Hello,

We supply spraying contractors who work small, steep and wet fields where a tractor can't go. We want our own battery crop-spraying quadcopter, with arms that fold, and expect to sell 200 a year.

It must carry 20 L and fly for about 8 minutes (0.13 h) with a full tank. It must also hover at a take-off mass of 67.1 kg, the limit we'll register it for. Ready to fly with the tank empty it should weigh 31.5 kg, so that two people can lift it. We need up to 8 L/min in total, with a droplet size the pilot can set without changing the flow. Operators pour from cans, so the filler needs at least 80 mm of clear opening and must keep grit out.

Folded, it has to fit a pick-up bay 1,050 mm long, 850 mm wide and 700 mm high. One person must unfold it without tools, and no arm may come loose in flight. The battery is changed at the field edge every few minutes, by hand, so keep it under 8 kg. Our customers already own chargers for 13-cell lithium packs (48.1 V nominal, 54.6 V full).

It lives outdoors in rain, mud and spray chemicals, and is hosed down every evening.

We are aiming at a works cost of 6,500 euros with battery, and tooling has to pay for itself within three years. The maker is a usual light-aircraft and farm-equipment firm: a machine shop, sheet and tube work, welding, printing and an assembly hall, with outside suppliers for castings, forgings, mouldings, profiles, composites, rubber, coatings and circuit boards.

Please send us your proposal.

Regards,
Purchasing, field equipment

The designer's answer:

**What the air asks for**

I size the rotors at 67.1 kg, or 165 N each in hover. For gusts and pull-ups I take 1.7 times that, 280 N a rotor, and use it as the load case for arms and frame.

With a 1,040 mm propeller the disc is 0.85 m² and the ideal hover power is 165 N × 8.9 m/s = 1.47 kW. At two thirds propeller efficiency that is 2.2 kW at the shaft, or 2.5 kW from the pack. A 900 mm propeller would need about 2.55 kW, more than a 110 × 22 mm outrunner gives continuously (2,250 W, 8.5 N m). So I keep 1,040 mm and drive it directly, with no gearbox to seal. Hover at the limit takes 8.3 N m; the motor peaks at 14 N m.

The chargers fix 13 cells in series. With 20 Ah pouches the pack holds 962 Wh, and the cells weigh 13 × 0.44 = 5.7 kg, which leaves room for a case under 8 kg.

**Folding four long arms into a pick-up**

Each arm runs 576 mm from its root to the rotor. Folding them downward fails at once: the higher pins lie 448 mm above the ground. Folding all four in one plane puts front and rear arms side by side. A bell of 64 mm radius beside a tube of 25 mm radius needs 89 mm more on each side, and the 767 mm that I reach otherwise would grow to about 945.

So the arms fold in two layers. The front pins carry arms at 448 mm that swing rearward; the rear arms, at 386 mm, swing forward beneath them. The 50 mm tubes pass with 12 mm between them. Each fold turns 124° on a vertical pin. Open, the front and rear discs are just under 100 mm apart in plan.

The frame follows: two box-tube rails, 25 × 56 × 3 mm, slope down from the front forks to the rear ones, and two 50 × 40 × 3 mm cross members tie them. The forks' spigots pass through the rails and are bonded and bolted into the cross members. All four forks are one part, milled from 6061, and so are the roots and levers; the motor mounts share one 6063 profile. That gives batches of 800 without a casting die, which serves the price.

**Keeping an arm open**

At 280 N the tube sees 280 × 0.512 m = 143 N m at the root's collar. A carbon tube of 50 × 46 mm has a section modulus of 3,480 mm³, so 41 MPa, about a tenth of what woven carbon bears. If the hinge pin alone took the lift, its two bushes, 29 mm apart, would each carry 158 N m / 0.029 m = 5.5 kN, or 50 MPa on 10 × 11 mm beside the flange. Lined bronze stands about 140.

About the pin, the motor's 14 N m and the sideways part of a thrust that leans 5° (280 × sin 5° × 0.565 m = 14 N m) can add to 28 N m. A plain latch would rattle under this. I use a lever whose cam pin draws on a hardened hook and squeezes two polyurethane buffers by 1 mm. They push with 900 N at 57 mm from the pin, 51 N m, so the joint stays closed while 0.55 mm of that squeeze is left; what set, heat and tolerances take has to be measured. The lever goes 12° past centre, and a spring keeper snaps over it as a second latch. Forked holders with rubber pads keep the folded tubes.

**Rotor and blades**

A blade with its liner weighs 0.168 kg with its centre 0.18 m out, so at 3,300 rpm it pulls 0.168 × 0.18 × 346² = 3.6 kN. Laid-up carbon would be lighter and stiffer, but I need 1,600 blades a year and the price rules out hand work. I mould them in PA6-GF30, one tool for each hand, over a turned aluminium liner. The root is 40 mm across and 17 thick; its net 288 mm² carries 13 MPa. Each blade pivots on a steel bush that spans hub and top plate, so the bolt takes no shear, and spinning pulls the blades straight.

The motor shaft runs in two 6001 bearings. The lower one is pressed in and takes the lift; the upper slides on a wave spring.

**Liquid**

Pressure nozzles tie droplet size to flow, which the brief forbids. A toothed 90 mm disc with its own motor separates them: its speed, up to 16,000 rpm or 75 m/s at the rim, sets the droplet, and the pump sets the flow. One hangs under each rear arm, 104 mm inboard of the rotor. Two diaphragm pumps of 5 L/min each draw through a line strainer from the sump.

The tank is rotomoulded HDPE, which resists most spray chemicals and needs a far cheaper tool than blow moulding at 200 a year. Its trunk between the rails, about 257 × 282 × 217 mm inside, holds nearly 16 L, and the shoulders over the rails hold about 9 more, before the sloping sump is counted. The liquid's centre lies some 38 mm ahead of the rotors' middle, so emptying 20 kg shifts the balance by about 14 mm.

**Power and wires**

The battery stands behind the tank, slides down two guides onto a floating connector, and is held by two turn latches. In a sealed case behind it, two copper bars of 84 mm² share out the current: about 145 A in hover at the 51.5 kg you ask for and 485 A for seconds. Each arm gets two 8 mm² cores and its own signal lead, through the fork's liner and round the pin in a loop. The lines are 55 mm longer folded than open, and a shock cord in the tube draws in the spare length. Every lead enters the case through its own grommet, in a hole that its lug or plug passes, so it can be replaced uncut.

Canopy and rear cover are moulded ASA. The canopy's tool is the hardest to pay back at this volume.

**Putting it together**

Forks, skid, lower holder and pump go onto each rail first. The two sides then slide onto the cross members, and battery guides, nose and tail follow. The tank is lowered in and strapped, then the upper holders go on. Front arms are pinned before rear ones, while their nuts can still be reached from below. Wiring, covers, propellers and battery come last. For service, a motor comes off whole once its hub is off, since its screws are reached through two holes in the bell, and an arm's lines unplug at its controller and nozzle.

**Check against the brief**

The changes called for below are not yet in the model that follows; all of them hold up its release.

- 20 L: met, about 25 L above the sump.
- Hover at 67.1 kg: to be tested. I estimate 2,220 of 2,250 W, which leaves nothing for a hot day or a slightly worse propeller, so a taller stator or longer blades have to be worked out.
- Empty mass 31.5 kg: missed. My estimate is about 36 kg, to be confirmed on the scale. A weight list must find the 4.5 kg, starting with forks and motor mounts, whose strength then needs reworking.
- 8 minutes: missed with the tank kept full. At 56 kg the pack gives 7.9 kW, so 95 % of it lasts 6.9 minutes. Spraying at full power cuts into that, the emptying tank gives some back, and there is no reserve. At 31.5 kg empty it would last about 8; if that isn't reached, the pack needs larger cells: about 19 % more for 8 minutes at 56 kg, or 1.1 kg. That brings the pack to about 8.2 kg, over your 8, so the empty mass must fall first.
- 8 L/min: to be tested. The pumps are rated for 10 together, but strainers, hoses and anti-drip valves take some of that. Their pressure loss must be set against the pump's curve.
- Droplet size set apart from flow: met in part. At 4 L/min a disc, full speed takes 0.067 kg/s × 75 m/s × 0.045 m = 0.23 N m; its motor is rated for 0.12, which ends at about 8,500 rpm. Finer drops there need a stronger motor.
- Filler: met, 99 mm clear inside the strainer's rim; its 40 mesh stops grit over about 0.4 mm.
- Folded size: met, 932 × 767 × 600 mm over trays, open levers and antennas, against 1,050 × 850 × 700.
- Unfolding by one person without tools: met, a lever draws shut with under 50 N. The order matters, since blades can touch motors if it is ignored, so the arms have to be numbered.
- No arm loose in flight: missed. Each arm has two latches, still to be tested, but no switch tells the pilot that a lever is open. A lever can also lie shut on a folded arm, so each fork needs a switch, with its own lead, that keeps the motors from starting until the arm is open and the lever shut on its hook, but never stops them in flight. Its place beside the hook, the lead's way to the nose and an input on the flight controller have to be worked out.
- Battery: met, about 7.1 kg. Its 13 cells match the chargers' voltage, but not their plugs, so each aircraft needs a charging lead, which isn't in the model yet. One end fits our pack, the other the charger that the customer names with the order.
- Rain, mud and hosing: to be tested. The motor bearings have only their own lips as seals, and need a shield.
- Spray chemicals: not shown. The tank's EPDM seals swell in oil-based products and need FKM; disc and nozzle must be soaked in the products you name.
- Works cost and tooling: not costed. Common arm parts, sawn profiles, moulded blades and the rotomoulded tank serve them, but both must be priced before release.

Weak spots that remain: I estimate blade flutter at 3,400 to 3,700 rpm, a thin margin over 3,300. A broken blade can hit someone, so none flies until its kind has spun without flutter at 3,960 rpm, a fifth above. By my estimate this blade misses that, and needs up to 36 % more stiffness in twist at the same mass. Carbon in the nylon would help, but it stiffens bending more than twist and costs more, so the mix and the blade's thickness have to be worked out. Local peaks at the blade's liner may reach 50 MPa, so the first mouldings are sectioned, and others pulled to 7.2 kN, twice their load, and damp ones to 3.6 kN for a lifetime of starts, before any blade spins.

The arm leads have no fuses of their own, and a short could burn one: protection there is missed. Each needs a fuse at the bars that carries about 120 A for seconds and breaks all that the pack can drive into a short. Only some 30 mm are free between the positive lugs and the case's front wall, so the fuses, their support and a roomier case have to be worked out together.

design.py (build123d, millimetres) builds the pieces and their assembly, and ends with product, the parts list, where each made piece names the folder of its shop programs. Its other words: bodies: what moves as one, the first standing still; joins: how the copies of a body hold; joints: a tree, each at 0 in the pose drawn; stops: copies that meet at the end of a range; cables: drawn only; order: each copy with the way it comes from, and how far; show: about six seconds of the product at work; bends: pressed aside as the other moves; carries: the load of its use; yearly: how many are made in a year; spec: the ratings, loads, sizes and flows of such a product; drives: what moves each axis; tools: tool points with their payload; balances: it walks, flies, swims or balances. Part 1 of 5:

FILE: design.py
"""Folding 20 L crop-spraying quadcopter. The nose points to -y; +x is its left side."""

import math
from collections import namedtuple
from functools import cache

from build123d import *


X, Y, Z = Vector(1, 0, 0), Vector(0, 1, 0), Vector(0, 0, 1)
SIDES = (1, -1)  # left, right
FRONT, REAR = -1, 1
PITCH = {3: 0.5, 4: 0.7, 5: 0.8, 6: 1.0}  # ISO metric coarse
CLEAR = {3: 3.4, 4: 4.5, 5: 5.5, 6: 6.6}  # ISO 273 medium
LEAD_IN = 0.3
RIVET_NUT_D, RIVET_NUT_L, RIVET_NUT_HEAD = 6, 11, 0.5  # M4 with a reduced head, as set
CLINCH_HOLE, STUD_HOLE, ACCESS_D = 4.2, 4, 9  # for an M3 clinch nut, an M4 clinch stud, and an M4 screw's head
WAVE_SPRING = (10.4, 16, 1.2)  # bore, outside, fitted height
INSERT_L, INSERT_ROOM = {3: 6, 4: 8, 5: 8}, 0.6  # heat-set brass inserts, and the depth of their holes beyond them

# kind: drill, ream or tap (through), blind (tapped to depth), flat (flat-bottomed), seat (drilled to depth), sunk (through, countersunk for a rivet nut)
Bore = namedtuple("Bore", "at along d depth kind", defaults=["drill"])


def polar(r, degrees):
    return r * math.cos(math.radians(degrees)), r * math.sin(math.radians(degrees))


def corners(a, b):
    return [(i * a, j * b) for i in SIDES for j in SIDES]


# Folds
PIN_X = 266
PIN_Y = {FRONT: -248, REAR: 218}
ARM_Z = {FRONT: 448, REAR: 386}
FOLD, FOLD_DRAW = 124, 0.15  # the lever draws the arm so much further into its buffers as it passes centre
PIN_U, PIN_V = 11, 34  # the pin, from the root's end face and from the tube's axis
PIN_D, PIN_PLAY = 10, 0.05  # the plating takes 0.02 of the play
BUSH_D, BUSH_L, BUSH_FLANGE = 12, 12, (18, 1)
ARM_LENGTH = 576  # root's end face to the rotor's axis
ROLL = 5  # each rotor leans about its tube, for yaw
TUBE_D, TUBE_WALL = 50, 2

# Hinge fork, about its pin
FORK_H, FORK_GAP = 54, 42
FORK_BACK, FORK_FLANK = -76, (-18, 62)
SPIGOT_Y, SPIGOT_L, SPIGOT = 22, 62, (43.7, 33.7, 4)
LOOM_BORE, LINER = 22, (20, 21.8, 3)  # the liner: bore, outside, and how far it stands out of the spigot
SPIGOT_BOLT_X, SPIGOT_BOLT_Y = -120, 16
FLANGE_SCREWS = corners(32, 10)
MAST_AT, MAST_EAR_R, MAST_EARS = (-81, 13), 35, (72, -42)
MAST_SCREWS = [(MAST_AT[0] + x, MAST_AT[1] + y) for x, y in (polar(MAST_EAR_R, a) for a in MAST_EARS)]
HOLDER_PITCH = 20
HOLDER_SCREWS = [MAST_SCREWS[1], (MAST_SCREWS[1][0] + HOLDER_PITCH, MAST_SCREWS[1][1])]
HOOK_H, HOOK_U, HOOK_V = 8, (-20, 20.8, 24.8), (31.5, 39.3, 45.5)  # tail, crest and nose from the root's end face; inner edge, throat and outer edge from the tube's axis
HOOK_UNDERCUT, HOOK_PINS, HOOK_PIN, HOOK_PLAY = 7, [(-6.5, 38), (-15, 38)], (5, 50), 0.1
STOP_GAP, BUFFER_AT, BUFFER, BUFFER_SEAT = 0.4, (23, 12), (10, 6), (11.5, 4.6)  # the locked root squeezes each buffer by 1 mm

# Arm root and lock
ROOT_L, ROOT_H, ROOT_SIDE = 2 * PIN_U, 39.8, 30
COLLAR_D, COLLAR_END, COLLAR_FLAT, TUBE_START = 55, 64, 29, 25
COLLAR_SCREW_U, ROOT_BORE, GUARD_THROAT = 44, 30, 21
LEVER_U, LEVER_V, LEVER_THROW = 9.5, 43, 8  # its pivot, and its cam pin from the pivot
LEVER_SHUT, LEVER_FREE, LEVER_OPEN = -5.2, 80, 165  # shut lies on the tube, 12 degrees past centre on the undercut hook
LEVER_T, LEVER_H, LEVER_L, LEVER_GRIP = 11, 33, 136, 49
LEVER_PIN, CAM_PIN, CAM_PIN_L, DOWEL_GRIP = 4, 5, 32, 0.03
LUG_Z, LEVER_SPRING_GAP = (4.5, 10.5), 0.6
KEEPER_T, KEEPER_R, KEEPER_BAND, KEEPER_TAIL = 0.6, 2.4, (15, 25), (10, 7)
KEEPER_WING = [(17, 0), (17, 12), (14.8, 16.5), (17.4, 20.5)]  # its waist lies beyond the shut lever
KEEPER_PATH = [(-x, y) for x, y in reversed(KEEPER_WING)] + KEEPER_WING

# Frame
RAIL_W, RAIL_H, RAIL_L, BOX_WALL = 25, 56, 604, 3
RAIL_OUT = PIN_X + FORK_BACK
RAIL_IN = RAIL_OUT - RAIL_W
CROSS_W, CROSS_H = 50, 40
CROSS_Y = {end: PIN_Y[end] + end * SPIGOT_Y for end in (FRONT, REAR)}
BOLT_X = PIN_X + SPIGOT_BOLT_X
RAIL_SLOPE = 6
LOOM_X, LOOM_RISE, LOOM_CLIP_Y, LOOM_D, CLIP_HOLE = 152, 14, (70, -70), 16, 6.5  # the looms run along the rails, above their middle
SLOT, SLOT_RIM = (60, 22), 2  # for the grommets in the cross members
FRONT_SLOT_X, REAR_SLOT_X, TOP_SLOT_AT, FLOOR_SLOT_AT = 88, 55, (78, -2), (55, -9)
RAIL_NOSE, RAIL_NOSE_SHANK, RAIL_NOSE_WALL = 50, 6, 2
RAIL_MID = Vector(0, sum(CROSS_Y.values()) / 2, sum(ARM_Z.values()) / 2)


def rail_z(y):
    return RAIL_MID.Z - (y - RAIL_MID.Y) * math.tan(math.radians(RAIL_SLOPE))


# Skids
SKID_D, SKID_WALL, SKID_R = 30, 1.5, 56
SKID_X = RAIL_OUT + SKID_D / 2
SKID_TOP = {FRONT: (-186, 314), REAR: (180, 316)}  # y and z of the last bend
SKID_HALF = [(275, 403, 143), (333, 306, SKID_D / 2), (333, 174, SKID_D / 2), (292, 69, 106)]  # knee, foot, foot, arch
SKID_BOLT_Z, SKID_END, NUT_WAY = (14, -14), 26, 16  # the nuts lie inside the rail
CLAMP_W, CLAMP_T, CLAMP_H, CLAMP_SEAT = 38, 36, 48, 30.4
SKID_INSERT = (26.7, 50, 2.5)  # across, deep, head

# Motor mount and speed controller, about the rotor's axis on the tube
MOUNT_L, MOUNT_W, MOUNT_TOP, MOUNT_R = 110, 65, 45, 29
KEEL_W, KEEL_Z, LUG_X, CLAMP_LUG_L, SLIT = 20, -34, 27, 22, 2
CLAMP_SCREW_Z = -29.5
TUBE_END = 42
MOTOR_SCREWS = corners(27.5, 19)
PHASE_X, PHASE_D, PHASE_SLEEVE, PHASE_BEND = 26, 16, (13, 22, 40), 5  # the sleeve: bore, from and to; above it the hole runs out so far, for the wires' bend
LOOM_SLOT = (76, 16)
ESC_X, ESC_H, ESC_BODY, ESC_FIN, ESC_WALL = (-80, 42), 48, 22, 10, 3
ESC_FINS, FIN_T, ESC_SEAM = 9, 2, (15, 1, 0.6)  # the seam along each flank: place, width, depth
ESC_SCREWS = corners(11, 14.4)
LABEL, LABEL_SLOTS, LABEL_SLIT = (34, 40, 1.5), (4, 7, 5.4), (-4.5, 36)  # the slots: place, count, pitch; the slit: place, length
FIN_CUTS = [-24 - 8 * k for k in range(6)]
LENS_SCREW_X, LENS_D, LENS_WALL = 49, 49.8, 2.5
LAMP_BOARD_D = 42

# Motor, from the top of its mount
BELL_D, BELL_Z, BELL_ROOF, BELL_BOSS = 128, (8, 42), 38, 44
VENTS, VENT_Z, VENT_CUTTER, VENT_R = 20, (32.5, 38.5), 20, 68.5
STATOR, STATOR_Z, COIL_END = (84, 110), (9.5, 31.5), 2
MAGNETS, MAGNET_Z = (111, 123), (9, 32)
SHAFT_D, BEARING_D, BEARING_W, BEARING_Z = 12, 28, 8, (4, 27)  # 6001, sealed, clearance C3
BEARING_SPRING, BASE_PILOT, BELL_ACCESS_D = (22, 27.6, 1), (34, 1.5), 9.5
BASE_FLOOR, BASE_LIP, BASE_NECK, TOWER_D, CARRIER_BORE = 5, (126, 7), 88, 34, 78
PILOT_D, PILOT_TOP = 20, 47
PHASE_WAY = (39, 34, 21, 6.5)  # the phase wires leave under the stator, through a channel in the base: its middle, length, width and corner
PHASE_GROMMET, PHASE_PITCH, SPLICE = (39, 5, 11), 6.2, (46, 5, 20)  # the grommet: from, thickness, free height; the splices: from, length, width
HUB_SCREWS = [polar(16, 45 + 90 * k) for k in range(4)]

# Propeller
BLADE_PIVOT, HUB_DECK, HUB_POST, POST_D = 40, 53, 58.5, 26
ROOT_T, ROOT_D = 17, 40
BLADE_WASHER, BLADE_EYE, BLADE_PLAY, TOP_PLATE_T = 1, 12, 0.12, 3
LINER_D, LINER_COLLAR = 16, (31, 8)  # moulded into the root
BLADE_BUSH_BORE, BUSH_SPIGOT, BUSH_NECK, BLADE_SPRING = 6.2, (9, 3.5), 8, (12.4, 18, 2)
BLADE_FLOAT = 0.6  # root and washers scatter by 0.3, and damp nylon swells by 0.15; the spring takes up the rest
BLADE_Z = HUB_POST + BLADE_FLOAT + BLADE_WASHER + ROOT_T / 2
TOP_PLATE_Z = BLADE_Z + ROOT_T / 2 + BLADE_WASHER
SPRING_SEAT = HUB_POST + BLADE_FLOAT - BLADE_SPRING[2]
# from the pivot: leading edge, trailing edge, thickness, pitch angle, camber, rise, taper of the tail, height of the edges
# A square shank whose flanks run out into the edges. Full sections inboard for torsion, and the mass far forward outboard, against flutter.
# The shank rises at the angle at which lift and pull balance, which keeps bending out of the root.
BLADE_ROWS = [(0, 19, -19, 16, 0, 0, 0, 0.8, 15), (16, 18, -18, 15, 0.5, 0, 0, 0.8, 13), (36, 16.5, -20.5, 11.4, 9, 0.3, 0.5, 0.7, 6), (55, 19, -31, 8, 19, 1.5, 1.7, 0.7, 1.6),
              (80, 25, -46, 6.2, 22, 2.8, 3.5, 0.7, 0.7), (110, 28, -52, 6, 21, 3.5, 4.7, 0.7, 0.6), (150, 27, -49, 5.9, 18, 3.4, 5, 0.8, 0.6), (200, 25, -43, 5.8, 15, 3, 4, 1.2, 0.6),
              (260, 22, -37, 5.7, 12, 2.6, 2.5, 1.9, 0.6), (315, 19, -31, 5.4, 10, 2.2, 0.3, 2.5, 0.6), (370, 15, -26, 4.8, 9, 1.8, -2.5, 2.6, 0.6),
              (420, 11, -22, 3.8, 8, 1.4, -5.7, 2.6, 0.6), (455, 5, -20, 2.7, 7, 1, -8.5, 2.6, 0.6), (480, -6, -19, 1.8, 7, 0.4, -11, 2, 0.6)]
EDGE_CROWN = 0.2  # rounds the edges, and gives the shank's flanks their draft
GROOVE_W, GROOVE_START, GROOVE_ROOF = 2, 18.5, (4.2, 4.2, 4.2, 4, 6.4)  # under the shank: width, radius about the pivot, what stays over them at each row
GROOVE_RAMP = (9, 1.8, 5)  # their run-out under the liner's collar: length, depth, radius into the full depth
GROOVE_Y = [(13.4, 13), (6.7, 6), (0, -1), (-6.7, -8), (-13.4, -15)]  # each one at the root, and where it runs out

# Nozzle, from the tube's axis
NOZZLE_X = -104
SADDLE, SADDLE_Z, SADDLE_FLANGE, CRADLE, CRADLE_TOP, STRAP_SCREW_Y = 58, (-62, -36), (62, 78, 3), (22, 78), -14, 33
NOZZLE_D, NOZZLE_WALL, NOZZLE_L, NOZZLE_SPIGOT = 50, 2, 135, 14
O_RING, O_RING_GROOVE, SPIGOT_SCREW = (41, 2.5), (42.1, 8, 3.3), 4.5  # squeezed by 22 %; its groove: floor, from the shoulder, width
SADDLE_GUTTER, SADDLE_WALL = (19, -28.5), 2.5  # across the cradle, round the lead's grommet: width and floor
CAP_Z, CAP_T, CAP_BEVEL, FEED_R, FEED_W = SADDLE_Z[0] - NOZZLE_L, 8, (3, 35), 31, 16  # the bevel: its size, and its angle from the ear
FEED_Z, FEED_FLOOR, FEED_MOUTH = -206.5, -211, 12  # the bore to the hub, the underside of its rib, and the mouth round the hub
WEEP_HOLES, WEEP_D, WEEP = [polar(16.3, a) for a in (135, 225)], 3, (4, 2)  # width and depth of the channel that leads to them
NOZZLE_MOTOR, NOZZLE_SCREWS = (36, 62), [polar(12.5, a) for a in (90, 270)]
DISC_D, DISC_T, DISC_Z, DISC_HUB, DISC_TEETH = 90, 2, -214, 4, 60
DISC_WELL = (10, 18, 3)  # radii of its floor and its rim, and its depth
DISC_UNDER = DISC_Z - DISC_WELL[2] - DISC_T
STRAP_T, STRAP_W = 1.2, 20

# Tank: a point on each outer face of its left half, and the way that face looks
TANK_R, TANK_CREASE, TANK_WALL = 16, 4, 3
BOSS_D, BOSS_L, BOSS_FLANGE = 12, 15, (20, 2)  # welded in, with a brass M4 insert
SHOULDER, SLOPE = 16, 35  # degrees of the filler's face and the drain's face
FILLER_AT, DRAIN_AT = (100, 28, 526), (0, -116, 146)
FILLER_WAY = (polar(1, SHOULDER)[1], 0, polar(1, SHOULDER)[0])
DRAIN_WAY = (0, -polar(1, SLOPE)[1], -polar(1, SLOPE)[0])
SUMP_AT, SUMP_WAY = (0, -25, 136), (0, 0.45, -1)
RAIL_TOP = RAIL_MID + Vector(0, *polar(RAIL_H / 2, 90 - RAIL_SLOPE))
TANK_UPPER = [((0, 0, 547), (0.03, 0, 1)), (FILLER_AT, FILLER_WAY), ((RAIL_OUT - BOSS_FLANGE[1], 0, 0), X), ((0, -225, 0), (0.03, -1, 0)), ((130, -221, 0), (1, -0.7, 0)),
              ((0, 119, 0), (0.03, 1, 0)), (RAIL_TOP, (0, *polar(1, 270 - RAIL_SLOPE)))]
TANK_LOWER = [((0, 0, 492), Z), ((136, 0, 460), (1, 0, -0.04)), ((0, -204, 460), (0.08, -1, -0.07)), ((0, 98, 460), (0.03, 1, -0.05)),
              ((127, 0, 228), (4, 0, -3)), (DRAIN_AT, DRAIN_WAY), (SUMP_AT, SUMP_WAY), ((0, 0, 126), (0.03, 0, -1))]
NECK_BORE, NECK_D, NECK_PITCH, NECK_FLANGE, NECK_H = 104, 114, 3, 128, 27
CAP_D, CAP_H, CAP_WALL, CAP_GRIPS = 150, 22, 2.5, 8
DRAIN_BORE, DRAIN_D, DRAIN_PITCH, DRAIN_FLANGE, DRAIN_H = 32, 42, 2, 50, 22
SLEEVE_L = {"filler": 17.5, "drain": 16}
VENT_AT, VENT_D = (73, -30), 8  # on the filler's face
SUMP_PORTS, SUMP_PORT_D, SUMP_STEM, SUMP_FLANGE = [(12, -6, -14), (-12, -6, 14), (0, 34, 0)], 16, 12, 2  # two outlets and the float switch, each with its turn
FILTER_AT, FILTER_REACH, FILTER_SCREW_X, FILTER_FOOT = 84, 28, 20, 3  # a line strainer lies so far up the slope from each outlet
FILTER_HEAD, FILTER_BOWL = (26, 22), (30, 34)  # across and high
TANK_STRAP_Y, TANK_STRAP_L, STRAP_FOOT, STRAP_STANCE, STRAP_SLOT = (-84, 70), 46, 8, 16, 9
FRONT_BOSS = (109, 241)
SCALLOP, SCALLOP_DEPTH, SCALLOP_R, SCALLOP_RIM = [(88, 236, 50), (160, 166, 12), (160, 400, 12), (88, 400, 20)], 5, 7, 6  # round the boss at each front corner, in (x, z)

# Canopy: height, nose, half width of the ridge, half width over the cheeks
TRAY_Z, TRAY_T, COVER_WALL = 382, 2.5, 2.5
CANOPY_ROWS = [(372, -453, 45, 199), (395, -450, 45, 198), (420, -446, 44, 196), (445, -440, 43, 193), (465, -432, 43, 187), (480, -423, 43, 177),
               (492, -412, 44, 159), (502, -400, 45, 138), (512, -383, 47, 121), (522, -358, 50, 107), (530, -326, 53, 96), (536, -288, 56, 87),
               (540, -245, 58, 78), (543, -200, 59, 71), (546, -150, 60, 66)]
CHEEK, CHEEK_L = [(0.3, 0.1), (0.62, 0.27), (0.85, 0.52), (0.97, 0.8), (1, 1.15), (1, 1.6), (1, 2.1)], 130
CANOPY_BACK, CANOPY_NOTCH, MAST_NOTCH, CANOPY_BEAD = -228, (-323, 480), (156, -300), (0.9, 4)  # the bead on its rim: proud, high
CANOPY_EARS, EAR, EAR_HOLE = [(66, -445), (201, -336)], (18, 5), 4  # places; width and corner
WINDOW, RADAR_LEAN, RADAR, PANEL_T = (77, 63), 10, (70, 16, 54), 2
RADAR_Y = {FRONT: -453, REAR: 463}
RADAR_SCREW_X, RADAR_FOOT_Y, BRACKET_T, BRACKET_W = 20, 37, 2, 56
MAST_D, MAST_FOOT, MAST_ROOF, MAST_TOP, ANTENNA_D, ANTENNA_TOP = (48, 43), 4.4, 3, 549, 27, 600
HANGER_T, HANGER_SCREW_Y = 12, (-310, -332)
STAY_X, STAY_W, STAY_FOOT_Y, POST_FOOT_Y, STAY_LUG = 62.5, 16, -420, -285, 9  # two stays and two posts tie the tray to the cross member; a lug is so long each side of its hole

# Avionics
DECK_AT, DECK, DAMPERS, DAMPER = (0, -344), (104, 72, TRAY_T), corners(44, 28), (10, 10)
MODULE_X, MODULE_Y, POWER_MODULE_AT, CONTROLLER_SCREWS = 100, -342, (-62, -262), corners(28, 19)
FLIGHT_CONTROLLER, MOTOR_SOCKET = (72, 54, 20), (40, 9)
HEIGHT_RADAR_Y, HEIGHT_RADAR_SCREW_X, WHIP_AT = -392, 22, (-46, -392)
CAMERA_AT, CAMERA_TILT, CAMERA_SCREW_X, CAMERA_FOOT_Y = (0, -270, 336), 12, 20, -256

# Tail
TAIL_Z = ARM_Z[REAR] - CROSS_H / 2
TAIL_FACES = [((128, 0, TAIL_Z), (1, 0, 0.04)), ((0, 268, TAIL_Z), (0, -1, 0.04)), ((0, RADAR_Y[REAR], TAIL_Z), (0, *polar(1, RADAR_LEAN))),
              ((0, 290, 488), (0, 0.24, 1)), ((0, 272, 468), (0, -1, 1)), ((128, 440, TAIL_Z), (1, 1, 0.15)), ((0, 0, 340), -Z)]
TAIL_R, TAIL_EARS = 6, [(134, 288), (80, 468)]
RIB_X, RIB, RIB_Y, TAIL_WINDOW = 98, (20, 20, 2), (217, 414), (160, 62, 373)  # two channels under the tray; its window: width, length, place
TAIL_SCREWS, RIB_SCREW_Y, CASE_SCREW_Y = [(-35, 255), (35, 255)], (225, 255), (308, 404)
METER_Y, METER_FEET, METER_LUG = 312, [(s * 45, 301) for s in SIDES], (13, 3)  # its lugs: width and thickness

# Sealed power case under the rear cover
POWER_X, POWER_Y, POWER_Z, POWER_WALL = 104, (298, 414), (368.5, 448), 2.5
POWER_RIM, LID_T, LID_GASKET = (13, 4), 1.5, (4, 3, 2.1)  # rim: width, height; gasket: width, free and fitted height
BREATHER_AT, BUSH_HOLE = (72, 376), 8
BOARD_T, SPRAY_BOARD, BOARD_Y, BOARD_POSTS, BOARD_Z, BOARD_RISE = 1.6, (112, 64), 352, corners(50, 26), 376, 35
POWER_BOARD, POWER_BOARD_Y, POWER_POSTS = (124, 42), 389, [(x, y) for x in (50, -50) for y in (-11, 15)]
# Bus bars, the negative one first: its place, and the x of its battery lug and of its lugs for a rear and a front arm
BAR, BAR_END_X, BARS = (201, 14, 6), 96, [(336, 410), (354, 426)]
BATTERY_LEAD_X, ARM_LEAD_X = 16, {REAR: (44, 53), FRONT: (62, 71)}
BATTERY_LUG, ARM_LUG = (6, 15, 2.5, 12, 32), (5, 10, 1.6, 7, 22)  # screw, palm's width and thickness, barrel, reach
CORE_D, BATTERY_LEAD_D, PHASE_WIRE_D, DRIVE_LEAD_D, SIGNAL_D, TRUNK_D, CORD_D = 6.4, 11, 5, 5, 3, 7, 3
# Each finished lead carries its own sealing grommet, in a hole that its lug or plug passes: the lead, and the hole
ENTRIES = {"Core": (CORE_D, 12.5), "Battery": (BATTERY_LEAD_D, 20.5), "Trunk": (TRUNK_D, 20.5), "Drive": (DRIVE_LEAD_D, 16.5), "Signal": (SIGNAL_D, 14), "Nozzle": (DRIVE_LEAD_D, 12.5)}
# Where the thinner leads enter, on the left half, as (x, z)
LANES = {"trunk": (87, 415.5), "nozzle": (34, 386), "sensor": (66.5, 386), "pump": (87, 386)}
# Where leads meet the boards, on the left half
POWER_PLUGS = {"outlet": (62, 2), "spray CAN": (62, 15), "inlet": (2.5, -8)}
SPRAY_PLUGS = {"nozzle": (30, -32), "pump": (56, 9), "sensor": (56, -9), "supply": (26, 32), "radar": (0, 32), "CAN": (20, 32)}

# Battery, about its middle
BATTERY_AT, BATTERY, CASE_WALL, CASE_DRAFT = (0, 167, 360), (244, 88, 272), 2.5, 1
TONGUE, TONGUE_T, CASE_SCREWS, CASE_WINDOW = 11, 3, corners(108, 122), (60, 24, 96)
CELLS, CELL, CELL_Z = 13, (12, 82, 180), -22
FOAM_T, HANDLE_X, HANDLE_T, GUARD = 25, 88, 8, (28, 3)
SWITCH_D, SWITCH_L = 16, 24  # in the seam, under the handle
GUIDE_X, GUIDE_Z, GUIDE_PLAY, GUIDE_FLARE = 126, (330, 466), (0.8, 0.3), 5  # its inner face, its foot and top; the play across and fore and aft
GUIDE_SCREW_Y, GUIDE_SCREW_Z, GUIDE_PLATE_T, LOOM_WAY = (149, 196), 14, 5, (150, 430, 452)  # the looms' way: from x, and between two heights
LUG_REST, LUG_L, REST_PAD = 436, 12, (10.5, 11, 6)
LATCH_AT, LATCH_AIM, LATCH_OPEN, LATCH_DETENT = (155, 189), 34, 76, (19, 35)  # the detent's radius and angle from shut
LATCH_T, LATCH_RISE, LATCH_POST, LATCH_WASHER = 8, 2.3, (5.3, 10, 14), (5.3, 15, 1.2)  # the post: bore, journal, foot
SOCKET_BODY, SOCKET_SCREW_X, SOCKET_FOOT, SOCKET_GAP = (58, 30, 4), 36, 4, 3
SOCKET_PINS = [(-BATTERY_LEAD_X, 10), (0, 5), (BATTERY_LEAD_X, 10)]  # the middle one has four rings, for CAN, its ground and wake-up

# Pumps and arm holders
PUMP_Y, PUMP_Z, PUMP_SCREW_Z, PUMP_AXIS = -38, 257, 18, 22
PUMP_HANGER, PUMP_HANGER_Y, PUMP_HANGER_Z = (40, 20, 3), 10, (-19, -3)  # a channel, and its screws about the rail's middle
HOLDER_T, HOLDER_OUT, HOLDER_FOOT, HOLDER_SCREW_Z = 15, 33, 14, 12
HOLDER_Y = -140  # the lower holders grip 358 mm from the pins
HOLDER_LEAD = 28  # the upper holders' jaws stand so far forward of their feet, 25 mm clear of the rear rotors
PAD_X, PAD_SEAT = 9.5, 27.3
ARM_X = PIN_X + PIN_V


# ---------------------------------------------------------------- helpers

def outline(points):
    """A face through (x, y) corners; a third number rounds that corner."""
    edges, last, first = [], None, None
    for k, p in enumerate(points):
        here, before, after = Vector(p[:2]), Vector(points[k - 1][:2]), Vector(points[(k + 1) % len(points)][:2])
        start = end = here
        if len(p) > 2 and p[2]:
            a, b = (before - here).normalized(), (after - here).normalized()
            half = math.acos(a.dot(b)) / 2
            start, end = here + a * p[2] / math.tan(half), here + b * p[2] / math.tan(half)
            edges.append(Edge.make_three_point_arc(start, here + (a + b).normalized() * p[2] * (1 / math.sin(half) - 1), end))
        if last is not None and (start - last).length > 1e-6:
            edges.append(Edge.make_line(last, start))
        first, last = start if first is None else first, end
    if (first - last).length > 1e-6:
        edges.append(Edge.make_line(last, first))
    face = Face(Wire(edges))
    return face if face.normal_at().Z > 0 else -face


def both_sides(half):
    """The left half of a symmetric outline, followed by its right half."""
    return [*half, *((-p[0], *p[1:]) for p in reversed(half))]


def strip(path, t, r):
    """The section of sheet t thick, bent along a centre line with inner radius r."""
    points = [Vector(p) for p in path]
    ways = [(b - a).normalized() for a, b in zip(points, points[1:])]
    skins = []
    for side in SIDES:
        skin = []
        for k, p in enumerate(points):
            a, b = ways[max(k - 1, 0)], ways[min(k, len(ways) - 1)]
            q = p + Z.cross(a + b) * (side * t / 2 / (1 + a.dot(b)))
            turn = a.cross(b).Z * side
            skin.append((q.X, q.Y, 0 if abs(turn) < 1e-9 else r if turn > 0 else r + t))
        skins.append(skin)
    return outline(skins[0] + skins[1][::-1])


def rod(at, along, d, length):
    return Solid.make_cylinder(d / 2, length, Plane(at, z_dir=along))


def block(x, y, z):
    return Solid.make_box(x[1] - x[0], y[1] - y[0], z[1] - z[0], Plane((x[0], y[0], z[0])))


def drill(bores):
    """Cuts the holes into the part that is being built."""
    for at, along, d, depth, kind in bores:
        at, along = Vector(at), Vector(along).normalized()
        add(rod(at, along, d, depth), mode=Mode.SUBTRACT)
        if kind == "sunk":
            add(Solid.make_cone(d / 2 + RIVET_NUT_HEAD, d / 2, RIVET_NUT_HEAD, Plane(at, z_dir=along)), mode=Mode.SUBTRACT)
        if kind == "ream":
            add(Solid.make_cone(d / 2 + LEAD_IN, d / 2, LEAD_IN, Plane(at, z_dir=along)), mode=Mode.SUBTRACT)
        if kind == "seat":
            add(Solid.make_cone(d / 2, 0, 0.3 * d, Plane(at + along * depth, z_dir=along)), mode=Mode.SUBTRACT)
        if kind == "blind":
            core, deep = d - PITCH[d], depth + 3 * PITCH[d]
            add([rod(at, along, core, deep), Solid.make_cone(core / 2, 0, 0.3 * core, Plane(at + along * deep, z_dir=along))], mode=Mode.SUBTRACT)


def lead_in(axis, end):
    """Chamfers the spigots and bores on the first (0) or last (-1) face along an axis of the part that is being built."""
    chamfer(faces().filter_by(axis).sort_by(axis)[end].edges(), LEAD_IN)


def turned(profile):
    """The piece that a (radius, z) profile gives about Z."""
    with BuildPart() as part:
        with BuildSketch(Plane.XZ):
            add(outline(profile))
        revolve(axis=Axis.Z)
    return part.part


def ring(bore, d, length):
    return turned([(bore / 2, 0), (d / 2, 0), (d / 2, length), (bore / 2, length)])


def plate(points, t, bores=()):
    """A flat piece on z = 0."""
    with BuildPart() as part:
        with BuildSketch():
            add(outline(points))
        extrude(amount=t)
        drill(bores)
    return part.part


def through(points, d, t, kind="drill"):
    return [Bore((x, y, t), -Z, d, t, kind) for x, y in points]


def insert_seats(points, along, m):
    return [Bore(p, along, m + 1, INSERT_L[m] + INSERT_ROOM) for p in points]


def pair(x, y):
    return [(s * x, y) for s in SIDES]


def shifted(points, x, y):
    return [(x + a, y + b) for a, b in points]


def rectangle(w, h, r=0):
    return [(w / 2, -h / 2, r), (w / 2, h / 2, r), (-w / 2, h / 2, r), (-w / 2, -h / 2, r)]


def faceted(faces, r, inset=0):
    """A convex body between the faces and their mirror images, its edges rounded to r; with inset, the room inside it."""
    core = block((-400, 400), (-600, 600), (0, 700))
    for at, way in faces:
        at, way = Vector(at), Vector(way).normalized()
        for s in SIDES if abs(way.X) > 1e-9 else (1,):
            plane = Plane(Vector(s * (at.X - r * way.X), at.Y - r * way.Y, at.Z - r * way.Z), z_dir=(s * way.X, way.Y, way.Z))
            core = core.split(plane, Keep.BOTTOM)
    return core.solid().offset_3d(None, r - inset, kind=Kind.ARC)


def place(at, way, x=None):
    return Plane(at, x_dir=x, z_dir=way).location


# ---------------------------------------------------------------- frame

ARM_WAY = Vector(*polar(1, FOLD - 90))  # the open arm, seen from its fork


def on_fork(u, v, r=0):
    """A point of the open arm (u from its end face, v from its axis), seen from the fork's pin."""
    p = ARM_WAY * (u - PIN_U) + Z.cross(ARM_WAY) * (v + PIN_V)
    return p.X, p.Y, r


FORK_PIN = [Bore((0, 0, FORK_H / 2), -Z, PIN_D, FORK_H, "ream")]
FORK_BOLTS = [Bore((SPIGOT_BOLT_X, SPIGOT_Y + s * SPIGOT_BOLT_Y, SPIGOT[1] / 2), -Z, CLEAR[6], SPIGOT[1]) for s in SIDES]
FORK_TAPS = [Bore((x, y, s * FORK_H / 2), -s * Z, 4, 9.5, "blind") for s in SIDES for x, y in (MAST_SCREWS[0], *HOLDER_SCREWS)]
FORK_FLANGE = [Bore((FORK_BACK, SPIGOT_Y + y, z), X, 6, 12, "blind") for y, z in FLANGE_SCREWS]
FORK_LOOM = [Bore((FORK_BACK - SPIGOT_L, SPIGOT_Y, 0), X, LOOM_BORE, 119)]
FORK_BUFFERS = [Bore((*on_fork(-STOP_GAP, BUFFER_AT[0])[:2], s * BUFFER_AT[1]), -ARM_WAY, *BUFFER_SEAT, "flat") for s in SIDES]
FORK_DOWELS = [Bore((*on_fork(u, v)[:2], FORK_H / 2), -Z, HOOK_PIN[0] - DOWEL_GRIP, FORK_H, "ream") for u, v in HOOK_PINS]
OPEN_ARM = Pos(on_fork(0, 0)) * Rot(0, 0, FOLD - 90)
HOOK_SLOT_FLOOR = HOOK_U[0] - 0.5


def make_hinge_fork():
    """Carries an arm: two ears for its pin, two seats for the buffers that it opens against, and a slot for the hook that its lever draws."""
    face, slot = -STOP_GAP, HOOK_H + HOOK_PLAY
    with BuildPart() as fork:
        with BuildSketch():
            add(outline([(FORK_BACK, FORK_FLANK[0]), (-26, FORK_FLANK[0], 20), on_fork(ROOT_L, -PIN_V - 17, PIN_U), on_fork(ROOT_L, -24, 10), on_fork(16, -12, 10),
                         on_fork(16, 20, 5), on_fork(face, 28, 8.5), on_fork(face, HOOK_V[2]), (-62, FORK_FLANK[1], 6), (FORK_BACK, FORK_FLANK[1])]))
            add(outline([(-65, -4, 6), (-20, -4, 6), on_fork(-8, 24.5, 6), (-65, 27, 6)]), mode=Mode.SUBTRACT)
        extrude(amount=FORK_H / 2, both=True)
        with BuildSketch():
            add(outline([on_fork(face, -70), on_fork(40, -70), on_fork(40, 50), on_fork(face, 50)]))
        extrude(amount=FORK_GAP / 2, both=True, mode=Mode.SUBTRACT)
        with BuildSketch(Plane(OPEN_ARM * Plane.YZ.offset(HOOK_SLOT_FLOOR).location)):
            with Locations(((HOOK_V[0] + HOOK_V[2]) / 2, 0)):
                SlotCenterToCenter(HOOK_V[2] - HOOK_V[0], slot)
        extrude(amount=-HOOK_SLOT_FLOOR, mode=Mode.SUBTRACT)
        with BuildSketch(Plane.YZ.offset(FORK_BACK)):
            with Locations((SPIGOT_Y, 0)):
                RectangleRounded(*SPIGOT)
        extrude(amount=-SPIGOT_L)
        lead_in(Axis.X, 0)
        drill(FORK_PIN + FORK_DOWELS + FORK_BOLTS + FORK_TAPS + FORK_FLANGE + FORK_LOOM + FORK_BUFFERS)
    return fork.part


HOOK_BORES = through(HOOK_PINS, HOOK_PIN[0] + 0.05, HOOK_H, "ream")


def make_lock_hook():
    """Hardened. Its undercut face draws the loaded lever shut; its ramp throws a shut lever open as the arm swings out."""
    (tail, crest, nose), (inner, throat, top) = HOOK_U, HOOK_V
    touch = Vector(LEVER_U, LEVER_V) + Vector(polar(LEVER_THROW, LEVER_SHUT)) + Vector(polar(CAM_PIN / 2, HOOK_UNDERCUT))
    draw = lambda v: touch.X - (v - touch.Y) * math.tan(math.radians(HOOK_UNDERCUT))
    return plate([(tail, inner + 0.2, 1), (nose, inner + 0.2, 0.8), (nose, throat - 0.3, 1), (crest, top - 1, 0.6), (draw(top - 1), top - 1, 0.4), (draw(throat), throat, 2.2),
                  (1, throat, 3), (-2, top - 0.2, 1), (tail, top - 0.2, 1)], HOOK_H, HOOK_BORES)


def make_hook_pin():
    return dowel(*HOOK_PIN)


def make_arm_buffer():
    """The lock's spring: two of them press the arm back into the hook."""
    d, h = BUFFER
    return turned([(0, 0), (d / 2, 0), (d / 2, h, 1), (0, h)])


def make_fork_liner():
    """Lines the fork's bore, and ends on the slant of its face."""
    bore, d, proud = LINER
    with BuildPart() as liner:
        with BuildSketch(Plane.YZ.offset(FORK_BACK - SPIGOT_L - proud)):
            with Locations((SPIGOT_Y, 0)):
                Circle(d / 2)
                Circle(bore / 2, mode=Mode.SUBTRACT)
        extrude(amount=proud + SPIGOT_L - FORK_BACK)
        split(bisect_by=Plane(on_fork(-STOP_GAP, 0), z_dir=-ARM_WAY))
    return liner.part


def rail_place(side):
    return Pos(side * (RAIL_IN + RAIL_W / 2), RAIL_MID.Y, RAIL_MID.Z) * Rot(-RAIL_SLOPE, 0, 0)


def on_rail(y, z):
    """Where a point of the aircraft's side view lies on a rail."""
    p = (rail_place(1).inverse() * Pos(0, y, z)).position
    return p.Y, p.Z


LOOM_CLIPS = [(y, rail_z(y) + LOOM_RISE) for y in LOOM_CLIP_Y]
GUIDE_SCREWS = [(y, rail_z(y) + s * GUIDE_SCREW_Z) for y in GUIDE_SCREW_Y for s in SIDES]
PUMP_HANGER_HOLES = [(s * PUMP_HANGER_Y, rail_z(PUMP_Y) + z - PUMP_Z) for s in SIDES for z in PUMP_HANGER_Z]
STRAP_FEET = pair(STRAP_STANCE, -TANK_STRAP_L)


def strap_top(y):
    return rail_z(y) + STRAP_FOOT + TANK_STRAP_L


def strap_place(side, y):
    """At the tank's boss, square to the rail."""
    return Pos(side * RAIL_OUT, y, strap_top(y)) * Rot(-RAIL_SLOPE, 0, 0) * Rot(0, 0, 90 - 90 * side) * Plane.YZ.location


def rail_bores(side):
    def across(points, wall, d, depth, kind="drill"):  # wall: 1 from outside, -1 from inside
        return [Bore((wall * side * RAIL_W / 2, *on_rail(y, z)), -wall * side * X, d, depth, kind) for y, z in points]

    flange = [(CROSS_Y[end] + y, ARM_Z[end] + z) for end in CROSS_Y for y, z in FLANGE_SCREWS]
    skid = [(y, rail_z(y) + z) for y, _ in SKID_TOP.values() for z in SKID_BOLT_Z]
    holder = [(HOLDER_Y, rail_z(HOLDER_Y) + s * HOLDER_SCREW_Z) for s in SIDES]
    straps = [(foot.position.Y, foot.position.Z) for y in TANK_STRAP_Y for foot in (strap_place(side, y) * Pos(p) for p in STRAP_FEET)]
    pump = [(PUMP_Y + y, PUMP_Z + z) for y, z in PUMP_HANGER_HOLES]
    # each screw clamps one wall, and is reached through the other
    return (across(flange, 1, CLEAR[6], BOX_WALL) + across(flange, -1, 11, BOX_WALL) + across(skid, 1, CLEAR[6], BOX_WALL) + across(skid, -1, NUT_WAY, BOX_WALL)
            + across(holder, 1, CLEAR[4], BOX_WALL) + across(holder, -1, ACCESS_D, BOX_WALL) + across(straps, 1, RIVET_NUT_D, BOX_WALL, "sunk")
            + across(pump + GUIDE_SCREWS, -1, RIVET_NUT_D, BOX_WALL, "sunk") + across(LOOM_CLIPS, -1, CLIP_HOLE, BOX_WALL))


def side_rail(side):
    """Box tube that slopes from the high front forks to the low rear ones; their spigots pass through it."""
    with BuildPart() as rail:
        with BuildSketch(Plane.XZ):
            Rectangle(RAIL_W, RAIL_H)
            Rectangle(RAIL_W - 2 * BOX_WALL, RAIL_H - 2 * BOX_WALL, mode=Mode.SUBTRACT)
        extrude(amount=RAIL_L / 2, both=True)
        with BuildSketch(Plane.YZ):
            with Locations([on_rail(CROSS_Y[end], ARM_Z[end]) for end in CROSS_Y]):
                RectangleRounded(SPIGOT[0] + 0.6, SPIGOT[1] + 0.6, SPIGOT[2] + 0.3, rotation=RAIL_SLOPE)
        extrude(amount=RAIL_W, both=True, mode=Mode.SUBTRACT)
        drill(rail_bores(side))
    return rail.part


def make_left_rail():
    return side_rail(1)


def make_right_rail():
    return side_rail(-1)


def make_rail_nose():
    """Shuts a rail's rear end. A lever that was left open slides on it, and is turned aside before it reaches the tail."""
    w, h, t, shank = RAIL_W / 2, RAIL_H / 2, RAIL_NOSE_WALL, BOX_WALL + 0.15
    with BuildPart() as nose:
        with BuildSketch():
            add(outline(both_sides([(w, 0), (w, RAIL_NOSE, w)])))
        extrude(amount=h, both=True)
        add(block((shank - w, w - shank), (-RAIL_NOSE_SHANK, 0), (shank - h, h - shank)))
        with BuildSketch():
            add(outline(both_sides([(w - shank - t, -RAIL_NOSE_SHANK), (w - shank - t, t), (w - t, 2 * t), (w - t, RAIL_NOSE - t, w - t)])))
        extrude(amount=h - shank - t, both=True, mode=Mode.SUBTRACT)
    return nose.part


RIB_SCREWS, POWER_FEET = ([p for y in rows for p in pair(RIB_X, y)] for rows in (RIB_SCREW_Y, CASE_SCREW_Y))
CROSS_BOLTS = [Bore((x, y, s * CROSS_H / 2), -s * Z, CLEAR[6], BOX_WALL) for s in SIDES for x, y in corners(BOLT_X, SPIGOT_BOLT_Y)]
FRONT_CROSS_NUTS = [Bore((x, face * CROSS_W / 2, 0), -face * Y, RIVET_NUT_D, BOX_WALL, "sunk") for x, face in ((STAY_X, FRONT), (-STAY_X, FRONT), (0, FRONT), (0, REAR))]
REAR_CROSS_NUTS = ([Bore((x, y - CROSS_Y[REAR], -CROSS_H / 2), Z, RIVET_NUT_D, BOX_WALL, "sunk") for x, y in TAIL_SCREWS + RIB_SCREWS]
                   + [Bore((s * SOCKET_SCREW_X, 0, CROSS_H / 2), -Z, RIVET_NUT_D, BOX_WALL, "sunk") for s in SIDES])


def make_rivet_nut():
    """Its head lies flush in the wall. The bulge behind the wall is left out."""
    r = RIVET_NUT_D / 2 + 0.02
    return turned([(2.2, 0), (r + RIVET_NUT_HEAD - 0.02, 0), (r, 0.02 - RIVET_NUT_HEAD), (r, -RIVET_NUT_L), (2, -RIVET_NUT_L), (2, -4.5), (2.2, -4.5)])


def make_loom_clip():
    """A split, barbed foot that snaps into the rail's wall at z = 0, a stem, and a tie that opens, round lines that run along y."""
    r, reach = CLIP_HOLE / 2 - 0.1, RAIL_IN - LOOM_X
    with BuildPart() as clip:
        add(turned([(0, reach - LOOM_D / 2 - 0.5), (2, reach - LOOM_D / 2 - 0.5), (2, 1.5), (6, 1.5), (6, 0), (r, 0), (r, -BOX_WALL), (r + 0.5, -BOX_WALL), (r - 1, -BOX_WALL - 4),
                    (0, -BOX_WALL - 4)]))
        with BuildSketch(Plane.XZ):
            with Locations((0, reach)):
                Circle(LOOM_D / 2 + 1.3)
                Circle(LOOM_D / 2, mode=Mode.SUBTRACT)
        extrude(amount=2.5, both=True)
        add(block((-1.8, 1.8), (-6, 6), (-BOX_WALL - 4, 0)), mode=Mode.SUBTRACT)
    return clip.part


# Each slot lies on the outer face of its wall
FRONT_SLOTS = [place((s * FRONT_SLOT_X, CROSS_W / 2, 0), Y, X) for s in SIDES]
REAR_SLOTS = ([place((s * REAR_SLOT_X, CROSS_W / 2, 0), Y, X) for s in SIDES] + [place((x, y, CROSS_H / 2), Z, X) for x, y in pair(*TOP_SLOT_AT)]
              + [place((x, y, -CROSS_H / 2), -Z, X) for x, y in pair(*FLOOR_SLOT_AT)])


def cross_member(slots, bores):
    """Drawn box tube between two forks, whose spigots are bonded in and bolted; the lines leave it through slots."""
    with BuildPart() as member:
        with BuildSketch(Plane.YZ):
            Rectangle(CROSS_W, CROSS_H)
            Rectangle(CROSS_W - 2 * BOX_WALL, CROSS_H - 2 * BOX_WALL, mode=Mode.SUBTRACT)
        extrude(amount=RAIL_IN, both=True)
        with BuildSketch(*(Plane(slot) for slot in slots)):
            SlotOverall(*SLOT)
        extrude(amount=-BOX_WALL, mode=Mode.SUBTRACT)
        drill(CROSS_BOLTS + bores)
    return member.part


def make_front_cross_member():
    return cross_member(FRONT_SLOTS, FRONT_CROSS_NUTS)


def make_rear_cross_member():
    return cross_member(REAR_SLOTS, REAR_CROSS_NUTS)


def make_slot_grommet():
    """Its flange lies on z = 0; the shank is tight in the slot, and a bead catches behind the wall."""
    with BuildPart() as grommet:
        for low, high, beyond in ((0, SLOT_RIM, SLOT_RIM), (-BOX_WALL, 0, 0.2), (-BOX_WALL - 1.5, -BOX_WALL, 0.8)):
            with BuildSketch(Plane.XY.offset(low)):
                SlotOverall(SLOT[0] + 2 * beyond, SLOT[1] + 2 * beyond)
                SlotOverall(SLOT[0] - 2 * SLOT_RIM, SLOT[1] - 2 * SLOT_RIM, mode=Mode.SUBTRACT)
            extrude(amount=high - low)
    return grommet.part


def skid_path(side):
    def top(end):
        y, z = SKID_TOP[end]
        return [(SKID_X, y, rail_z(y) + SKID_END), (SKID_X, y, z)]

    points = top(FRONT) + [(x, -y, z) for x, y, z in SKID_HALF] + SKID_HALF[::-1] + top(REAR)[::-1]
    return [Vector(side * x, y, z) for x, y, z in points]


def skid_bores(side):
    return [Bore((side * (SKID_X + SKID_D / 2), y, rail_z(y) + z), -side * X, CLEAR[6], SKID_D) for y, _ in SKID_TOP.values() for z in SKID_BOLT_Z]


def skid(side):
    with BuildPart() as part:
        with BuildLine() as path:
            FilletPolyline(*skid_path(side), radius=SKID_R)
        with BuildSketch(Plane(skid_path(side)[0], z_dir=-Z)):
            Circle(SKID_D / 2)
            Circle(SKID_D / 2 - SKID_WALL, mode=Mode.SUBTRACT)
        sweep(path=path.wire())
        drill(skid_bores(side))
    return part.part


def make_left_skid():
    return skid(1)


def make_right_skid():
    return skid(-1)


CLAMP_BOLTS = [Bore((CLAMP_T - SKID_D / 2, 0, z), -X, CLEAR[6], CLAMP_T - SKID_D + 1) for z in SKID_BOLT_Z]


def make_skid_clamp():
    """A saddle that draws a skid's end against the rail; its legs stop short of the rail."""
    legs, back, seat = 0.5 - SKID_D / 2, CLAMP_T - SKID_D / 2, CLAMP_SEAT / 2
    with BuildPart() as clamp:
        with BuildSketch():
            add(outline([(legs, -CLAMP_W / 2), (back, -CLAMP_W / 2, 10), (back, CLAMP_W / 2, 10), (legs, CLAMP_W / 2),
                         (legs, seat), (SKID_D / 2, seat, seat), (SKID_D / 2, -seat, seat), (legs, -seat)]))
        extrude(amount=CLAMP_H / 2, both=True)
        drill(CLAMP_BOLTS)
    return clamp.part


INSERT_PROFILE = [(0, SKID_INSERT[2]), (SKID_D / 2 - 1, SKID_INSERT[2]), (SKID_D / 2, SKID_INSERT[2] - 1), (SKID_D / 2, 0), (SKID_INSERT[0] / 2, 0),
                  (SKID_INSERT[0] / 2, 1 - SKID_INSERT[1]), (SKID_INSERT[0] / 2 - 1, -SKID_INSERT[1]), (0, -SKID_INSERT[1])]
INSERT_BOLTS = [Bore((SKID_INSERT[0] / 2, 0, z - SKID_END), -X, CLEAR[6], SKID_INSERT[0]) for z in SKID_BOLT_Z]


def make_skid_insert():
    """Shuts a skid's end, and keeps the clamp's bolts from crushing it."""
    with BuildPart() as insert:
        add(turned(INSERT_PROFILE))
        drill(INSERT_BOLTS)
    return insert.part


HANGER_TOP = ARM_Z[FRONT] - CROSS_H / 2
HANGER_TAPS = ([Bore((CROSS_Y[FRONT] + s * SPIGOT_BOLT_Y, HANGER_TOP, HANGER_T / 2), -Y, 6, 13, "blind") for s in SIDES]
               + [Bore((y, TRAY_Z - TRAY_T, HANGER_T / 2), -Y, 4, 11, "blind") for y in HANGER_SCREW_Y])


HANGER_POCKETS = ([[(-337, 376, 3), (-335.5, 360, 3), (-320, 356, 3), (-320, 376, 3)], [(-316, 376, 3), (-316, 354, 3), (-291, 354, 3), (-291, 376, 3)]], 1.5)  # outlines, depth


def make_tray_hanger():
    """Hangs from the front spigot bolts and reaches forward under the nose tray. Drawn in (y, z)."""
    front, back, shelf = CROSS_Y[FRONT] - CROSS_W / 2, CROSS_Y[FRONT] + CROSS_W / 2, TRAY_Z - TRAY_T
    with BuildPart() as hanger:
        with BuildSketch():
            add(outline([(back, HANGER_TOP), (front, HANGER_TOP), (front, shelf, 2), (-342, shelf), (-340, 356, 6), (-318, 350, 3), (-318, 338, 3), (-272, 338, 10), (back, 390, 20)]))
            add(outline([(-285, 402, 5), (-253, 402, 5), (-285, 340, 5)]), mode=Mode.SUBTRACT)
        extrude(amount=HANGER_T)
        with BuildSketch(Plane.XY, Plane.XY.offset(HANGER_T)):
            add([outline(points) for points in HANGER_POCKETS[0]])
        extrude(amount=HANGER_POCKETS[1], both=True, mode=Mode.SUBTRACT)
        drill(HANGER_TAPS)
    return hanger.part

def holder_jaws(x, z):
    """The fork round a folded tube at (x, z), from the lower jaw's tip round to the upper one's; a pad sits in each jaw."""
    r = TUBE_D / 2 + 0.1
    jaw = [(x + 18, HOLDER_OUT, 1), (x + 18, PAD_SEAT + 1), (x + 15, PAD_SEAT), (x + 4, PAD_SEAT), (x + 1.5, r), (x - r, r, r)]
    return [(p[0], z - p[1], *p[2:]) for p in jaw] + [(p[0], z + p[1], *p[2:]) for p in reversed(jaw)]


UPPER_HOLDER_Z = ARM_Z[REAR] + FORK_H / 2
UPPER_HOLDER_SCREWS = shifted([*HOLDER_SCREWS, MAST_SCREWS[0]], PIN_X, PIN_Y[REAR])
UPPER_JAW_Y = UPPER_HOLDER_SCREWS[0][1] - HOLDER_LEAD
LOWER_HOLDER_BORES = [Bore((RAIL_OUT, rail_z(HOLDER_Y) + s * HOLDER_SCREW_Z, HOLDER_T / 2), X, 4, 13, "blind") for s in SIDES]
HOLDER_POCKETS = (29.4, (98, 116, 134, 152), (7, 3.6), 4)  # radius, angles, size, depth


def make_left_upper_arm_holder():
    """Stands on three screws on a rear fork and keeps the folded front arm; it is cranked forward, past the hinge pin's head."""
    z, foot, t = ARM_Z[FRONT], UPPER_HOLDER_Z, HOLDER_T / 2
    (heel, y), _, tail = UPPER_HOLDER_SCREWS
    radius, angles, pocket, depth = HOLDER_POCKETS
    with BuildPart() as holder:
        with BuildSketch(Plane.XZ.offset(-y - t)):
            add(outline([(heel - 7, foot), (252, foot), (256, foot + 4.5), (277, foot + 4.5), (281, z - HOLDER_OUT), *holder_jaws(ARM_X, z), (278, z + HOLDER_OUT, 25),
                         (240, foot + HOLDER_FOOT, 3), (heel - 7, foot + HOLDER_FOOT)]))
        extrude(amount=HOLDER_LEAD + HOLDER_T)
        with BuildSketch(Plane.XY.offset(foot)):
            add(outline([(heel - 7, y - t), (232, y - t, 6), (260, UPPER_JAW_Y - t, 10), (330, UPPER_JAW_Y - t), (330, UPPER_JAW_Y + t), (272, UPPER_JAW_Y + t, 6), (244, y + t, 10),
                         (heel - 7, y + t)]))
        extrude(amount=z + HOLDER_OUT - foot, mode=Mode.INTERSECT)
        with BuildSketch(Plane.XY.offset(foot)):
            SlotCenterPoint(((heel + tail[0]) / 2, (y + tail[1]) / 2), tail, 11)
        extrude(amount=HOLDER_FOOT)
        with BuildSketch(*(Plane.XZ.offset(-UPPER_JAW_Y + s * t) for s in SIDES)):
            for angle in angles:
                with Locations(Pos(ARM_X, z) * Pos(polar(radius, angle)) * Rot(0, 0, angle + 90)):
                    RectangleRounded(*pocket, 0.8)
        extrude(amount=depth, both=True, mode=Mode.SUBTRACT)
        drill([Bore((*p, foot), Z, CLEAR[4], HOLDER_FOOT) for p in UPPER_HOLDER_SCREWS])
    return holder.part


def make_right_upper_arm_holder():
    return mirror(make_left_upper_arm_holder(), Plane.YZ)


def make_lower_arm_holder():
    """Reaches down from a rail and keeps the folded rear arm. Drawn in (x, z)."""
    z, mid = ARM_Z[REAR], rail_z(HOLDER_Y)
    return plate([(RAIL_OUT, mid - 19), (218, mid - 19, 20), (272, z - HOLDER_OUT, 25), *holder_jaws(ARM_X, z), (258, z + HOLDER_OUT, 20),
                  (216, mid + 19, 20), (RAIL_OUT, mid + 19)], HOLDER_T, LOWER_HOLDER_BORES)


# ---------------------------------------------------------------- arm: x runs out along the tube, the pin is on -y

ROOT_PIN = [Bore((PIN_U, -PIN_V, ROOT_H / 2), -Z, BUSH_D, ROOT_H, "ream"), Bore((LEVER_U, LEVER_V, LUG_Z[1]), -Z, LEVER_PIN - DOWEL_GRIP, 2 * LUG_Z[1], "ream")]
ROOT_TAPS = [Bore((COLLAR_SCREW_U, s * COLLAR_FLAT, 0), -s * Y, 4, 4.2, "tap") for s in SIDES]
ROOT_POCKETS = (4, corners(5, 15.2), (8, 5.4, 1.7))  # depth, places, size


def make_arm_root():
    """Turns on the hinge pin and carries the lever on two lugs. The tube is bonded in, and pinned by two screws that end within its wall."""
    ledge = LEVER_V + polar(LEVER_THROW, LEVER_OPEN)[1] - CAM_PIN / 2  # the cam pin's stop
    with BuildPart() as root:
        with BuildSketch():
            add(outline([(0, -PIN_V - PIN_U, PIN_U), (ROOT_L, -PIN_V - PIN_U, PIN_U), (ROOT_L, ROOT_SIDE), (0, ROOT_SIDE)]))
        extrude(amount=ROOT_H / 2, both=True)
        with BuildSketch(*(Plane.XY.offset(z) for z in (LUG_Z[0], -LUG_Z[1]))):
            add(outline([(0, ROOT_SIDE - 1), (ROOT_L, ROOT_SIDE - 1), (ROOT_L, ROOT_SIDE), (LEVER_U + 5, ROOT_SIDE, 6.5), (LEVER_U + 5, LEVER_V + 4.6, 4), (LEVER_U - 4.6, LEVER_V + 4.6, 2.9),
                         (LEVER_U - 4.6, ledge, 2.05), (0, ledge)]))
        extrude(amount=LUG_Z[1] - LUG_Z[0])
        with BuildSketch(Plane.YZ.offset(ROOT_L)):
            SlotOverall(2 * COLLAR_FLAT + 1, COLLAR_D)
            Rectangle(2 * COLLAR_FLAT, COLLAR_D + 1, mode=Mode.INTERSECT)
        extrude(amount=COLLAR_END - ROOT_L)
        add([rod((TUBE_START, 0, 0), X, TUBE_D + 0.15, COLLAR_END), rod((0, 0, 0), X, ROOT_BORE, COLLAR_END)], mode=Mode.SUBTRACT)
        lead_in(Axis.X, -1)
        with BuildSketch(Plane.XZ.offset(-ROOT_SIDE)):
            with Locations([(PIN_U + x, z) for x, z in ROOT_POCKETS[1]]):
                RectangleRounded(*ROOT_POCKETS[2])
        extrude(amount=ROOT_POCKETS[0], mode=Mode.SUBTRACT)
        drill(ROOT_PIN + ROOT_TAPS)
    return root.part


def make_loom_guard():
    """A slippery bell mouth, through which the lines slide as the arm folds."""
    r, length = ROOT_BORE / 2 - 0.15, TUBE_START - 1
    return turned([(GUARD_THROAT / 2, 0, 3.5), (r, 0), (r, length), (GUARD_THROAT / 2, length, 3.5)])


PIN_HEAD, PIN_FLATS, PIN_END = (17, 3.5), 13, -FORK_H - 13
PIN_PROFILE = [(0, PIN_HEAD[1]), (PIN_HEAD[0] / 2 - 0.5, PIN_HEAD[1]), (PIN_HEAD[0] / 2, PIN_HEAD[1] - 0.5), (PIN_HEAD[0] / 2, 0), ((PIN_D - PIN_PLAY) / 2, 0),
               ((PIN_D - PIN_PLAY) / 2, 1.1 - FORK_H), (4.4, 0.5 - FORK_H), (4, 0.5 - FORK_H), (4, PIN_END + 0.6), (3.4, PIN_END), (0, PIN_END)]
